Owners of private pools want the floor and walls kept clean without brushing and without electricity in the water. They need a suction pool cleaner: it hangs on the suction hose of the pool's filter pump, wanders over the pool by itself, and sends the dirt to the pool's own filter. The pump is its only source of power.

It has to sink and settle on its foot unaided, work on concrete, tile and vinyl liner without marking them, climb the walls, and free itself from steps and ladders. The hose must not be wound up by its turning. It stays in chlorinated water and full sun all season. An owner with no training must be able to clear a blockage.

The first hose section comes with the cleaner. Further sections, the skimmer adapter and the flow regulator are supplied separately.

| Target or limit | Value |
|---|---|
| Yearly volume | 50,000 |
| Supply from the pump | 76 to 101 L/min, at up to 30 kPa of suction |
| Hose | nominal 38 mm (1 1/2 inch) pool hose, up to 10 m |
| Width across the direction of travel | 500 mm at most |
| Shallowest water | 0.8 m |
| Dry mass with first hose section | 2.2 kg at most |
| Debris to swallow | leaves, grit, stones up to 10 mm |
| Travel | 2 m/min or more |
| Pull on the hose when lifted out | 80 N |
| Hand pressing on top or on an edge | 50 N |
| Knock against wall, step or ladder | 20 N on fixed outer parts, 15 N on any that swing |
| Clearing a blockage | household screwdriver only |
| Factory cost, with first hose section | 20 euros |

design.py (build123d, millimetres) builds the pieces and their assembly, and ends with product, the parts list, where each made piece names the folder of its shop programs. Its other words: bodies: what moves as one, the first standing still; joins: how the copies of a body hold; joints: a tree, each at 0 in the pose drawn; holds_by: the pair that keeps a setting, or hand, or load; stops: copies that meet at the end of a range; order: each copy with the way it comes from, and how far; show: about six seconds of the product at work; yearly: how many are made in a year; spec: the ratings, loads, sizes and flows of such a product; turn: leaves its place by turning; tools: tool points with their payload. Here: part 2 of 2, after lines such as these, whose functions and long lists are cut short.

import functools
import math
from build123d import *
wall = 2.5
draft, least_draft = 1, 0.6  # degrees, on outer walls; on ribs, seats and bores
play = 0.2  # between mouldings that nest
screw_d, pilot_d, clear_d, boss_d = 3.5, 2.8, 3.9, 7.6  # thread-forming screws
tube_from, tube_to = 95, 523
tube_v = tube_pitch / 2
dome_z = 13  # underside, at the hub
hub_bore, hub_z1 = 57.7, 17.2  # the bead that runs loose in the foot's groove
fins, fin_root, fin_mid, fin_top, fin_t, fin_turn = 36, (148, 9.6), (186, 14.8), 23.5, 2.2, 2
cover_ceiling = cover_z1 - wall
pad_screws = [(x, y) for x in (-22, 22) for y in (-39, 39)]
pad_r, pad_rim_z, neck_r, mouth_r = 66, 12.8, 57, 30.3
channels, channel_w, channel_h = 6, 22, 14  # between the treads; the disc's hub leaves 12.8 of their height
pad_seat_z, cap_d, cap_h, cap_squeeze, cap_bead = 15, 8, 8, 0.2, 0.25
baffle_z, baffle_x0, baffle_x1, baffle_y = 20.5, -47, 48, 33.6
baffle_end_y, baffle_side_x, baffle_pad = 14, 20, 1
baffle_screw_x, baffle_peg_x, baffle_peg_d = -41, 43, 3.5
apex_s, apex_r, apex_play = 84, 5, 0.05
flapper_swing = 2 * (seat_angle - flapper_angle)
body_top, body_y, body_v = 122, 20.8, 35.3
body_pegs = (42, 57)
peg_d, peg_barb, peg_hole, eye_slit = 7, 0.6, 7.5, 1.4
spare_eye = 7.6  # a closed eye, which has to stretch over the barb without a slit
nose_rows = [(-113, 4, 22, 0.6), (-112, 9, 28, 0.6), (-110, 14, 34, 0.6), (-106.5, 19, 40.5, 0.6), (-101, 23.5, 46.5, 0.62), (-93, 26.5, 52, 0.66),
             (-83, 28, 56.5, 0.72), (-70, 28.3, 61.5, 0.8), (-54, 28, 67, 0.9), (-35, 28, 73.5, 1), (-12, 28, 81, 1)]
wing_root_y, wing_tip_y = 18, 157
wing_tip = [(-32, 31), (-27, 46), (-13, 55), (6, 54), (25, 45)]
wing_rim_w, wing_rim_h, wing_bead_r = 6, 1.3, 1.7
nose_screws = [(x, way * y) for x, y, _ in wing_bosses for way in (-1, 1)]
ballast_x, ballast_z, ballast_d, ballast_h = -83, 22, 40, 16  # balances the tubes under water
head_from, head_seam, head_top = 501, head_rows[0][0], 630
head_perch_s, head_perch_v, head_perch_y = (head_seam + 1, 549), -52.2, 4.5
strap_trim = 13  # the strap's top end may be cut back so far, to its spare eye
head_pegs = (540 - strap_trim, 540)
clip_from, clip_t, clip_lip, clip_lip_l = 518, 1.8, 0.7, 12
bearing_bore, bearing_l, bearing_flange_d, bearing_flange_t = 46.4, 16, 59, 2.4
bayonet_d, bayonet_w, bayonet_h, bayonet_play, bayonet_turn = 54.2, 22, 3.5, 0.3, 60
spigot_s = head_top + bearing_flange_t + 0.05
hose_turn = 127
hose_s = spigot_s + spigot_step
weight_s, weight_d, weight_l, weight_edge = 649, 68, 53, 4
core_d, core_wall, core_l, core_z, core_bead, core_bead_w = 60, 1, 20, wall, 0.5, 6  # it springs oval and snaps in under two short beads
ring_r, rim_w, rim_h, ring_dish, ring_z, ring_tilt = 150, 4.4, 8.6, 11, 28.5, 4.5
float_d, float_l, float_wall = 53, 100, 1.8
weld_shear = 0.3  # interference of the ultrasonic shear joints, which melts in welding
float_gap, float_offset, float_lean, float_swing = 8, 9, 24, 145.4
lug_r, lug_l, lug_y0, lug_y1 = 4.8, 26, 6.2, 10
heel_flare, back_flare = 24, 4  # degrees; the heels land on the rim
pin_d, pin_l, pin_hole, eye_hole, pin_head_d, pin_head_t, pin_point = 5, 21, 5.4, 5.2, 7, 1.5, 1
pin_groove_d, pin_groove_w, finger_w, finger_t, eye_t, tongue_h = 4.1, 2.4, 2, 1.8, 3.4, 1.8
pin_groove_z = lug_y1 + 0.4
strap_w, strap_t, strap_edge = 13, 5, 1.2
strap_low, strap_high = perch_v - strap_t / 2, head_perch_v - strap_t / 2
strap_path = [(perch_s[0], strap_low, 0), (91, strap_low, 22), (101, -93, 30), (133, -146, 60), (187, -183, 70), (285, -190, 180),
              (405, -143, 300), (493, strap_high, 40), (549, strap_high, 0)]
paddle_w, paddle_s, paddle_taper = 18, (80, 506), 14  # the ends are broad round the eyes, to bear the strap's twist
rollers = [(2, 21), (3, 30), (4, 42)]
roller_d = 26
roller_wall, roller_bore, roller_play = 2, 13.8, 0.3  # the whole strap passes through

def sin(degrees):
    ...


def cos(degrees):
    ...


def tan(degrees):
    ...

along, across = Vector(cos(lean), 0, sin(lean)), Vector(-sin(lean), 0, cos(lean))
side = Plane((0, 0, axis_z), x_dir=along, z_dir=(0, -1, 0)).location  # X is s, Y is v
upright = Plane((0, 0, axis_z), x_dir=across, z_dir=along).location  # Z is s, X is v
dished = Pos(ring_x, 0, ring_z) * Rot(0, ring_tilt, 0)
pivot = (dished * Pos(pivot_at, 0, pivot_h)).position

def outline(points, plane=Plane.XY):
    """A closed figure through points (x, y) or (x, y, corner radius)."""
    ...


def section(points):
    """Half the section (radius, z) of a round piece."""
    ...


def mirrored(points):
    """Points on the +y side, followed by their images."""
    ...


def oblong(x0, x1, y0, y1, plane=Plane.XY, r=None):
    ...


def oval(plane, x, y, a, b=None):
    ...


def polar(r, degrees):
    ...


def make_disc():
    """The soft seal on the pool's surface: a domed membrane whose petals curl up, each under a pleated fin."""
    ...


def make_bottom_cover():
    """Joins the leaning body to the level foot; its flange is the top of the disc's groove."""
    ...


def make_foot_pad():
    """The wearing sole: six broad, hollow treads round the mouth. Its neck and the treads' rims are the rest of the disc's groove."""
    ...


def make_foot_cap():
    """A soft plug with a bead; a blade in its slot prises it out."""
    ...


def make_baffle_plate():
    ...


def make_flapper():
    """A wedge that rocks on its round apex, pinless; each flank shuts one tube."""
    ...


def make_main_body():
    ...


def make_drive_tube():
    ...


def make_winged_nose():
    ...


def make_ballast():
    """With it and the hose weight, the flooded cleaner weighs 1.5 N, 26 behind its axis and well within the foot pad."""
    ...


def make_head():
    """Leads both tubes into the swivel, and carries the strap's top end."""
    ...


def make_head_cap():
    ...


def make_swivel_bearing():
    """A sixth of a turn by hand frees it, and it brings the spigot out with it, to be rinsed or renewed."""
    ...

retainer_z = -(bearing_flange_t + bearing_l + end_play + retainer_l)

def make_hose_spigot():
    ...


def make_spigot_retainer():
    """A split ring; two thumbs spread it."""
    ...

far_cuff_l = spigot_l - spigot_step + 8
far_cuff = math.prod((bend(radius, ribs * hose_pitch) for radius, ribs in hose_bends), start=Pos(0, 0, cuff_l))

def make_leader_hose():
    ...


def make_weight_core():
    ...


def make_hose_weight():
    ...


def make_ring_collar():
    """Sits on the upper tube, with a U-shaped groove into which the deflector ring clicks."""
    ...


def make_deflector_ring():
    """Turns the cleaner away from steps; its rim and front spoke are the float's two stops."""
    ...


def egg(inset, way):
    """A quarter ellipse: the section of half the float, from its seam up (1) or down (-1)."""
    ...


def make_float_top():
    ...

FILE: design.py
float_pin_at = Vector(-float_offset, 0, -float_l / 2 - float_gap)


def make_float_bottom():
    r, (x, _, z) = float_d / 2 - float_wall, float_pin_at
    with BuildPart() as p:
        revolve(egg(0, -1), Axis.Z)
        with BuildPart():
            with BuildSketch(Plane.XZ):
                with BuildLine():
                    ends = [(x + way * lug_r * cos(flare), z - lug_r * sin(flare)) for way, flare in ((1, heel_flare), (-1, back_flare))]
                    ThreePointArc(ends[0], (x, z - lug_r), ends[1])
                    Polyline(ends[1], (ends[1][0] - lug_l * tan(back_flare), ends[1][1] + lug_l), (ends[0][0] + lug_l * tan(heel_flare), ends[0][1] + lug_l), ends[0])
                make_face()
            extrude(amount=lug_y1 + 1, both=True)
            extrude(outline(mirrored([(z - 6, lug_y1 - 0.1), (z + lug_l + 1, lug_y1 + 0.25)]), Plane.ZY), float_d, both=True, mode=Mode.INTERSECT)
            extrude(outline(mirrored([(z - 6, lug_y0 + 0.1), (z + lug_l + 1, lug_y0 - 0.25)]), Plane.ZY), float_d, both=True, mode=Mode.SUBTRACT)
        revolve(egg(float_wall, -1), Axis.Z, mode=Mode.SUBTRACT)
        # the tongue of the shear joint: its tip centres the top half, and its root is oversize, to melt
        recess = r + float_wall / 2
        revolve(section([(r, 0), (recess + weld_shear + 0.05, 0), (recess + weld_shear, tongue_h - 0.8), (recess - 0.1, tongue_h - 0.4), (recess - 0.15, tongue_h), (r, tongue_h)]), Axis.Z)
        extrude(oval(Plane.XZ, x, z, pin_hole / 2), lug_y1 + 1, both=True, mode=Mode.SUBTRACT)
    return p.part


def pin_profile():
    """The float's pin as it leaves the header, before its groove is rolled."""
    r, head = pin_d / 2, pin_head_d / 2
    return [(0, -pin_head_t), (head - 0.5, -pin_head_t), (head, 0.5 - pin_head_t), (head, 0), (r + 0.2, 0), (r, 0.2), (r, pin_l - pin_point), (r - 0.9 * pin_point, pin_l), (0, pin_l)]


def make_float_pin():
    with BuildPart() as p:
        revolve(section(pin_profile()), Axis.Z)
        revolve(oblong(pin_groove_d / 2, pin_d, pin_groove_z - pin_groove_w / 2, pin_groove_z + pin_groove_w / 2, Plane.XZ), Axis.Z, mode=Mode.SUBTRACT)
    return p.part


# ---- Bumper strap

def roller_place(leg, run):
    start, end = (Vector(*corner[:2]) for corner in strap_path[leg:leg + 2])
    way = (end - start).normalized()
    return Plane(start + way * run, x_dir=way, z_dir=(0, 0, 1)).location


def strap_eyes():
    """The holes in both ends, each pair joined by a slit, and the spare eye; they widen toward the tubes."""
    with BuildPart() as p:
        extrude(oval(Plane.ZX.offset(strap_high - strap_t / 2 - 0.2), 0, head_pegs[0] - strap_trim, spare_eye / 2), 6 * strap_t, taper=-least_draft)
        for holes, v in ((body_pegs, strap_low), (head_pegs, strap_high)):
            with BuildSketch(Plane.ZX.offset(v - strap_t / 2 - 0.2)):
                with Locations([(0, s) for s in holes]):
                    Circle(peg_hole / 2)
                with Locations((0, (holes[0] + holes[-1]) / 2)):
                    Rectangle(eye_slit, holes[-1] - holes[0])
            extrude(amount=6 * strap_t, taper=-least_draft)
    return p.part


def make_bumper_strap():
    broad, (low, high) = paddle_w / 2, paddle_s
    with BuildPart() as p:
        with BuildLine() as path:
            FilletPolyline([corner[:2] for corner in strap_path], radius=[corner[2] for corner in strap_path[1:-1]])
        bar = mirrored([(strap_t / 2, 0), (strap_t / 2 - 0.3, strap_w), (-strap_t / 2 + 0.3, strap_w), (-strap_t / 2, 0)])
        sweep(outline(bar, Plane((*strap_path[0][:2], 0), x_dir=(0, 1, 0), z_dir=(1, 0, 0))), path.line)
        waist = [(low, broad), (low + paddle_taper, strap_w / 2), (high - paddle_taper, strap_w / 2), (high, broad)]
        plan = [(0, broad), *[(*corner, paddle_taper) for corner in waist], (head_top, broad)]
        extrude(outline(mirrored(plan), Plane.XZ), strap_path[-1][0], mode=Mode.INTERSECT)
        flats = [face for face in p.faces() if 0.01 < abs(face.normal_at().Z) < 0.1]
        fillet([edge for face in flats for edge in face.edges() if abs(edge.center().Z) > strap_t], strap_edge)
        with BuildSketch(Plane.XZ):
            with Locations(((strap_path[0][0] + strap_path[-1][0]) / 2, 0)):
                SlotOverall(strap_path[-1][0] - strap_path[0][0] - 0.1, paddle_w + 1)
        extrude(amount=strap_path[-1][0], mode=Mode.INTERSECT)
        # inside each roller, a round web centres it and keeps it in its place
        for roller in rollers:
            extrude(oval(Plane(roller_place(*roller)), 0, 0, roller_d / 2 - roller_wall - roller_play), wall / 2, both=True, taper=4 * draft)
        add(strap_eyes(), mode=Mode.SUBTRACT)
    return p.part


def make_roller_half():
    r = roller_d / 2
    with BuildPart() as p:
        Sphere(r, rotation=(0, 90, 0))
        Sphere(r - roller_wall, rotation=(0, 90, 0), mode=Mode.SUBTRACT)
        Cylinder(roller_bore / 2, roller_d, rotation=(0, 90, 0), mode=Mode.SUBTRACT)
        split(bisect_by=Plane.XY, keep=Keep.TOP)
        # a tongue on one side and a groove on the other locate the like half; the tongue's root is oversize, to melt
        revolve(outline([(r - roller_wall, 0), (r - 1.05 + weld_shear, 0), (r - 1.1 + weld_shear, -0.5), (r - 1.2, -1), (r - roller_wall + 0.05, -1)], Plane.XZ).rotate(Axis.Z, 50), Axis.Z, 80)
        revolve(outline([(r - roller_wall - 1, 0), (r - 1.05, 0), (r - 1.15, 1.1), (r - roller_wall - 1, 1.1)], Plane.XZ).rotate(Axis.Z, 229), Axis.Z, 82, mode=Mode.SUBTRACT)
    return p.part


def clip_windows():
    """The openings through which the lips' catching faces are formed."""
    middle, inner, outer = sum(head_pegs) / 2, paddle_w / 2 - clip_lip, paddle_w / 2 + 0.3
    with BuildPart() as p:
        extrude(oblong(middle - clip_lip_l / 2, middle + clip_lip_l / 2, inner, outer, Plane.XY.offset(0.15)), 2 * strap_t, taper=-least_draft)
        mirror(about=Plane.XZ)
    return p.part


def make_strap_clip():
    """Clasps the strap between the head's pegs, so that its eyes can't spring open."""
    end, half, middle, inner = strap_path[-1][0] + play, paddle_w / 2 + 0.3, sum(head_pegs) / 2, paddle_w / 2 - clip_lip
    with BuildPart() as p:
        extrude(outline(mirrored([(clip_from, half + clip_t), (end + clip_t, half + clip_t, 2)])), strap_t + clip_t + 0.1, taper=draft)
        fillet(p.edges().group_by(Axis.Z)[-1].sort_by(Axis.X)[1:], 1)
        extrude(outline(mirrored([(clip_from - 1, half), (end, half)])), strap_t + 0.1, taper=draft, mode=Mode.SUBTRACT)
        for way in (1, -1):
            lip = [(inner, 0.15), (half + 0.5, 0.15), (half + clip_t, 0), (half + clip_t - 0.1, -1.2), (half, -1.2), (inner, -0.3)]
            extrude(outline([(way * y, z) for y, z in lip], Plane.YZ.offset(middle)), clip_lip_l / 2, both=True)
        add(clip_windows(), mode=Mode.SUBTRACT)
        with Locations([(s, 0) for s in head_pegs]):
            Cylinder(peg_d / 2 + peg_barb + play, 3 * strap_t, mode=Mode.SUBTRACT)
    return p.part


def make_screw(length):
    """Pan-head thread-forming screw, stainless."""
    with BuildPart() as p:
        revolve(section([(0, -length), (0.35, -length), (screw_d / 2, 2.8 - length), (screw_d / 2, 0), (3.3, 0), (3.3, 2.9, 1.3), (0, 2.9)]), Axis.Z)
    return p.part


ON = (Align.CENTER, Align.CENTER, Align.MIN)
on_collar = upright * Pos(tube_v, 0, body_top)
on_pivot = on_collar * Pos(pivot) * Rot(0, 90 - float_lean, 0)
on_float = on_pivot * Pos(-float_pin_at)
on_hose = upright * Pos(0, 0, hose_s) * Rot(0, 0, hose_turn)
on_rollers = [side * roller_place(*roller) for roller in rollers]
from_below = Rot(180, 0, 0)

if __name__ == "__main__":
    tube, cap, half = make_drive_tube(), make_foot_cap(), make_roller_half()
    screw_13, screw_25 = make_screw(13), make_screw(25)
    assembly = Compound(children=[
        Rot(0, 0, fin_turn) * make_disc(),  # Disc-1
        side * make_main_body(),  # Main body-1
        Pos(0, 0, 0) * make_bottom_cover(),  # Bottom cover-1
        side * Pos(apex_s, 0) * Rot(0, 0, flapper_swing / 2) * make_flapper(),  # Flapper-1
        Pos(0, 0, 0) * make_baffle_plate(),  # Baffle plate-1
        Pos(baffle_screw_x, 0, baffle_z - baffle_pad) * from_below * screw_13,  # Baffle screw-1
        Pos(0, 0, 0) * make_foot_pad(),  # Foot pad-1
        *[Pos(x, y, pad_seat_z) * from_below * screw_13 for x, y in pad_screws],  # Foot screw
        *[Pos(x, y, 0.3) * cap for x, y in pad_screws],  # Foot cap
        Pos(0, 0, 0) * make_winged_nose(),  # Winged nose-1
        *[Pos(x, y, cover_ceiling) * from_below * screw_13 for x, y in nose_screws],  # Nose screw
        Pos(ballast_x, 0, ballast_z) * make_ballast(),  # Ballast-1
        Pos(ballast_x, 0, ballast_z) * from_below * screw_25,  # Ballast screw-1
        *[upright * Pos(v, 0, tube_from) * tube for v in (tube_v, -tube_v)],  # Drive tube
        side * make_head_cap(),  # Head cap-1
        side * make_head(),  # Head-1
        upright * Pos(0, 0, head_top) * make_swivel_bearing(),  # Swivel bearing-1
        upright * Pos(0, 0, spigot_s) * make_hose_spigot(),  # Hose spigot-1
        upright * Pos(0, 0, spigot_s + retainer_z) * make_spigot_retainer(),  # Spigot retainer-1
        on_hose * make_leader_hose(),  # Leader hose-1
        upright * Pos(0, 0, weight_s) * make_hose_weight(),  # Hose weight-1
        upright * Pos(0, 0, weight_s + core_z) * make_weight_core(),  # Weight core-1
        on_collar * make_ring_collar(),  # Ring collar-1
        on_collar * make_deflector_ring(),  # Deflector ring-1
        on_float * make_float_bottom(),  # Float bottom-1
        on_float * make_float_top(),  # Float top-1
        on_pivot * Rot(90, 0, 0) * Pos(0, 0, -pin_groove_z) * make_float_pin(),  # Float pin-1
        side * make_bumper_strap(),  # Bumper strap-1
        *[place * Rot(turn, 0, 0) * half for place in on_rollers for turn in (0, 180)],  # Roller half
        side * Pos(0, head_perch_v) * Rot(90, 0, 0) * make_strap_clip(),  # Strap clip-1
    ])

BLACK, GREY, LIGHT = "#141416 plastic", "#808285 plastic", "#96979b plastic"
STAINLESS = {"finish": "stainless steel", "material": "stainless steel 316"}


def made(name, material, finish):
    return {name: {"folder": name.lower().replace(" ", "_"), "material": material, "finish": finish}}


def point(place):
    return [round(value, 3) for value in place.position]


def way(place, axis=(0, 0, 1)):
    return [round(value, 6) for value in (place * Pos(axis)).position - place.position]


def copies(name, count):
    return [f"{name}-{k + 1}" for k in range(count)]


up, down, out, back = [0, 0, 1], [0, 0, -1], list(along), list(-along)
frame = ["Main body-1", "Bottom cover-1", "Baffle plate-1", "Baffle screw-1", "Foot pad-1", *copies("Foot screw", 4), *copies("Foot cap", 4), "Winged nose-1",
         *copies("Nose screw", 4), "Ballast-1", "Ballast screw-1", *copies("Drive tube", 2), "Head cap-1", "Head-1", "Swivel bearing-1", "Ring collar-1",
         "Deflector ring-1", "Float pin-1", "Bumper strap-1", "Strap clip-1"]
roller_halves = [(f"Roller half-{2 * k + 1}", f"Roller half-{2 * k + 2}") for k in range(len(rollers))]
beats, flapper_hz = 48, 4


def beat(k):
    """Half a cycle of the flapper."""
    phase = 360 * k / beats
    turns = {"flapper": flapper_swing * (k % 2), "steering": 50 * sin(phase), "swivel": -35 * sin(phase), "float": 0.9 * float_swing * sin(phase / 2) ** 2,
             **{f"roller {n + 1}": 2 * phase for n in range(len(rollers))}}
    return {"move": {name: round(angle, 1) for name, angle in turns.items()}, "seconds": 0.5 / flapper_hz, "steady": True}


# No cables, boards or sensors: the supply is the pool pump's suction, 76 to 101 L/min at 0.3 bar, and its switch is the stop.
# The water passes the pad's six channels (22 x 12.8 each), its mouth, the baffle, the open seat, one tube (1.8 to 2.4 m/s), the head, the spigot and the hose.
# Each shut seat stops 0.35 kg of water, a kick of 0.6 to 0.85 N s, which lifts with 16 to 20 N while it lasts.
# The disc lets water in through 26 cm2 (valleys and pleats 16, vents 5, slits 3, hub 2): 320 to 570 Pa, or 27 to 49 N of hold. Its dome then sags 3 of its 13 mm.
suction = {"of": "water", "bar": 0.3, "in": [0, 0, channel_h / 2], "out": point(on_hose * far_cuff * Pos(0, 0, far_cuff_l - 3)), "bore": 20}
through_sole = {**suction, "in": point(Pos(*polar(pad_r, 180 / channels), pad_rim_z / 2)), "bore": 12}

product = {
    "name": "Suction pool cleaner",
    "yearly": 50000,
    "pieces": {
        **made("Disc", "TPU", GREY),
        **made("Main body", "ASA", BLACK),
        **made("Bottom cover", "ASA", BLACK),
        **made("Flapper", "TPU", "white plastic"),  # polyether grade, 70 Shore D: it bears chlorine and blows, and sinks
        **made("Baffle plate", "ASA", BLACK),
        **made("Foot pad", "PP", GREY),
        **made("Foot cap", "TPU", GREY),
        **made("Winged nose", "ASA", BLACK),
        **made("Ballast", "stainless steel 316", "stainless steel"),
        **made("Drive tube", "ASA", "#e4e4e8 plastic"),
        **made("Head cap", "ASA", BLACK),
        **made("Head", "ASA", BLACK),
        **made("Swivel bearing", "HDPE", "#b4b8bc plastic"),
        **made("Hose spigot", "ASA", BLACK),
        **made("Spigot retainer", "ASA", BLACK),
        **made("Hose weight", "PP", "#e6e03c plastic"),
        **made("Weight core", "stainless steel 316", "stainless steel"),
        **made("Ring collar", "ASA", LIGHT),
        **made("Deflector ring", "PP", LIGHT),
        **made("Float bottom", "PP", LIGHT),
        **made("Float top", "PP", LIGHT),
        **made("Float pin", "stainless steel 316", "stainless steel"),
        **made("Bumper strap", "HDPE", BLACK),
        **made("Roller half", "PP", BLACK),
        **made("Strap clip", "PP", BLACK),
        "Leader hose": {"bought": "corrugated EVA pool hose, 38 mm, leader section with a female and a male cuff", "material": "TPE", "finish": "#8c8e92 plastic", "grams": 110},
        "Baffle screw": {"bought": "TAPPING 3.5x13", **STAINLESS},
        "Foot screw": {"bought": "TAPPING 3.5x13", **STAINLESS},
        "Nose screw": {"bought": "TAPPING 3.5x13", **STAINLESS},
        "Ballast screw": {"bought": "TAPPING 3.5x25", **STAINLESS},
    },
    "bodies": {
        "disc": ["Disc-1"],
        "frame": frame,
        "flapper": ["Flapper-1"],
        "float": ["Float bottom-1", "Float top-1"],
        "hose": ["Hose spigot-1", "Spigot retainer-1", "Leader hose-1", "Hose weight-1", "Weight core-1"],
        **{f"roller {k + 1}": list(pair) for k, pair in enumerate(roller_halves)},
    },
    "joins": [
        ["Bottom cover-1", "Main body-1", "glue"],
        *[[tube, socket, "glue"] for tube in copies("Drive tube", 2) for socket in ("Main body-1", "Head cap-1")],
        ["Head cap-1", "Head-1", "glue"],
        ["Swivel bearing-1", "Head-1", "snap"],  # the bayonet's click
        ["Spigot retainer-1", "Hose spigot-1", "snap"],
        ["Leader hose-1", "Hose spigot-1", "press"],
        ["Weight core-1", "Hose weight-1", "snap"],
        ["Hose weight-1", "Leader hose-1", "snap"],
        ["Ring collar-1", "Drive tube-1", "glue"],
        ["Deflector ring-1", "Ring collar-1", "snap"],
        ["Float top-1", "Float bottom-1", "weld"],
        ["Float pin-1", "Deflector ring-1", "snap"],
        *[["Bumper strap-1", holder, "snap"] for holder in ("Main body-1", "Head-1", "Strap clip-1")],
        *[[*pair, "weld"] for pair in roller_halves],
        *[[cap, "Foot pad-1", "press"] for cap in copies("Foot cap", 4)],
    ],
    "joints": [
        {"name": "steering", "type": "hinge", "on": "disc", "moves": "frame", "at": [0, 0, (dome_z + hub_z1) / 2], "axis": up},
        # the flapper has no pin: it rocks in its V, and drops 0.8 onto the cheeks when the pump stops
        {"name": "flapper", "type": "hinge", "on": "frame", "moves": "flapper", "at": point(side * Pos(apex_s, 0)), "axis": [0, 1, 0], "range": [0, flapper_swing], "holds_by": "load"},
        {"name": "float", "type": "hinge", "on": "frame", "moves": "float", "at": point(on_pivot), "axis": [0, 1, 0], "range": [0, float_swing], "holds_by": "load"},
        {"name": "swivel", "type": "hinge", "on": "frame", "moves": "hose", "at": point(side * Pos(head_top - bearing_l / 2, 0)), "axis": out, "holds_by": "load"},
        *[{"name": f"roller {k + 1}", "type": "hinge", "on": "frame", "moves": f"roller {k + 1}", "at": point(place), "axis": way(place, (1, 0, 0))} for k, place in enumerate(on_rollers)],
    ],
    "stops": [
        {"joint": "flapper", "at": 0, "between": ["Flapper-1", "Main body-1"]},
        {"joint": "flapper", "at": flapper_swing, "between": ["Flapper-1", "Main body-1"]},
        {"joint": "float", "at": 0, "between": ["Float bottom-1", "Deflector ring-1"]},
        {"joint": "float", "at": float_swing, "between": ["Float bottom-1", "Deflector ring-1"]},
    ],
    "order": [
        {"put": ["Main body-1"]},
        {"put": ["Bottom cover-1"], "from": down, "travel": 30},
        {"put": copies("Drive tube", 2), "from": out, "travel": 40},
        {"put": ["Ring collar-1"], "from": out, "travel": tube_to - body_top + 10},
        {"group": "head", "steps": [
            {"put": ["Head-1"]},
            {"put": ["Head cap-1"], "from": back, "travel": 30}]},
        {"put": ["@head"], "from": out, "travel": 40},
        {"group": "swivel", "steps": [
            {"put": ["Hose spigot-1"]},
            {"put": ["Swivel bearing-1"], "from": back, "travel": 30},
            {"put": ["Spigot retainer-1"], "from": back, "travel": 15}]},
        {"put": ["@swivel"], "turn": {"at": point(side * Pos(head_top, 0)), "axis": out, "angle": bayonet_turn}, "from": out, "travel": 35},
        {"group": "nose", "steps": [
            {"put": ["Winged nose-1"]},
            {"put": ["Ballast-1"], "from": down, "travel": 30},
            {"put": ["Ballast screw-1"], "from": down, "travel": 35}]},
        {"put": ["@nose"], "from": [-1, 0, 0], "travel": 110},
        {"put": copies("Nose screw", 4), "from": down, "travel": 35},
        {"put": ["Flapper-1"], "path": [list(along * -12 + across * 4), [-24, 0, -40], [0, 0, -70]]},
        {"put": ["Baffle plate-1"], "from": down, "travel": 70},
        {"put": ["Baffle screw-1"], "from": down, "travel": 20},
        {"group": "ring", "steps": [
            {"put": ["Deflector ring-1"]},
            {"group": "float", "steps": [{"put": ["Float bottom-1"]}, {"put": ["Float top-1"], "from": way(on_float), "travel": 15}]},
            {"put": ["@float"], "from": way(on_float), "travel": 25},
            {"put": ["Float pin-1"], "path": [[0, -pin_l - 1, 0], list(along * 120)]}]},
        {"put": ["@ring"], "path": [list(across * 58), list(along * 600)]},
        {"group": "strap", "steps": [
            {"put": ["Bumper strap-1"]},
            {"put": [pair[0] for pair in roller_halves], "from": [0, -1, 0], "travel": 20},
            {"put": [pair[1] for pair in roller_halves], "from": [0, 1, 0], "travel": 20}]},
        {"put": ["@strap"], "from": list(-across), "travel": 30},
        {"put": ["Strap clip-1"], "from": list(-across), "travel": 20},
        {"put": ["Disc-1"], "from": down, "travel": 30},  # the owner stretches it over the pad's rim instead
        {"put": ["Foot pad-1"], "from": down, "travel": 30},
        {"put": copies("Foot screw", 4), "from": down, "travel": 35},
        {"put": copies("Foot cap", 4), "from": down, "travel": 15},
        {"group": "hose", "steps": [
            {"put": ["Leader hose-1"]},
            {"group": "weight", "steps": [{"put": ["Hose weight-1"]}, {"put": ["Weight core-1"], "from": out, "travel": 60}]},
            {"put": ["@weight"], "from": back, "travel": 60}]},
        {"put": ["@hose"], "from": out, "travel": 50},
    ],
    "show": [beat(k + 1) for k in range(beats)],
    "tools": [{"on": "Foot pad-1", "at": [0, 0, 0], "payload_kg": 0}],  # the mouth; the dirt goes on to the pool's filter
    "spec": {
        "grams": 1800,
        "flows": [{**flow, "open": {"flapper": seat}} for flow in (suction, through_sole) for seat in (0, flapper_swing)],  # the 0.3 bar is suction, not pressure
        "loads": [
            {"on": "Hose spigot-1", "newtons": 80, "way": out},  # three times the flooded cleaner, lifted by its hose
            {"on": "Head-1", "newtons": 50, "way": down},
            {"on": "Winged nose-1", "newtons": 50, "way": down, "at": [wing_tip[2][0], wing_tip_y - wing_rim_w, wing_tip[2][1]]},
            {"on": "Winged nose-1", "newtons": 50, "way": down, "at": [nose_rows[4][0], 0, nose_rows[4][2]]},
            *[{"on": "Bumper strap-1", "newtons": 20, "way": push, "at": point(on_rollers[-1])} for push in (list(across), [0, 1, 0])],  # against a wall
            {"on": "Deflector ring-1", "newtons": 20, "way": list(-across), "at": point(on_collar * dished * Pos(ring_r, 0, ring_dish))},  # against a step
            {"on": "Float top-1", "newtons": 15, "way": way(on_float, (1, 0, 0))},
            {"in": "Head-1", "bar": 0.3},
        ],
    },
}
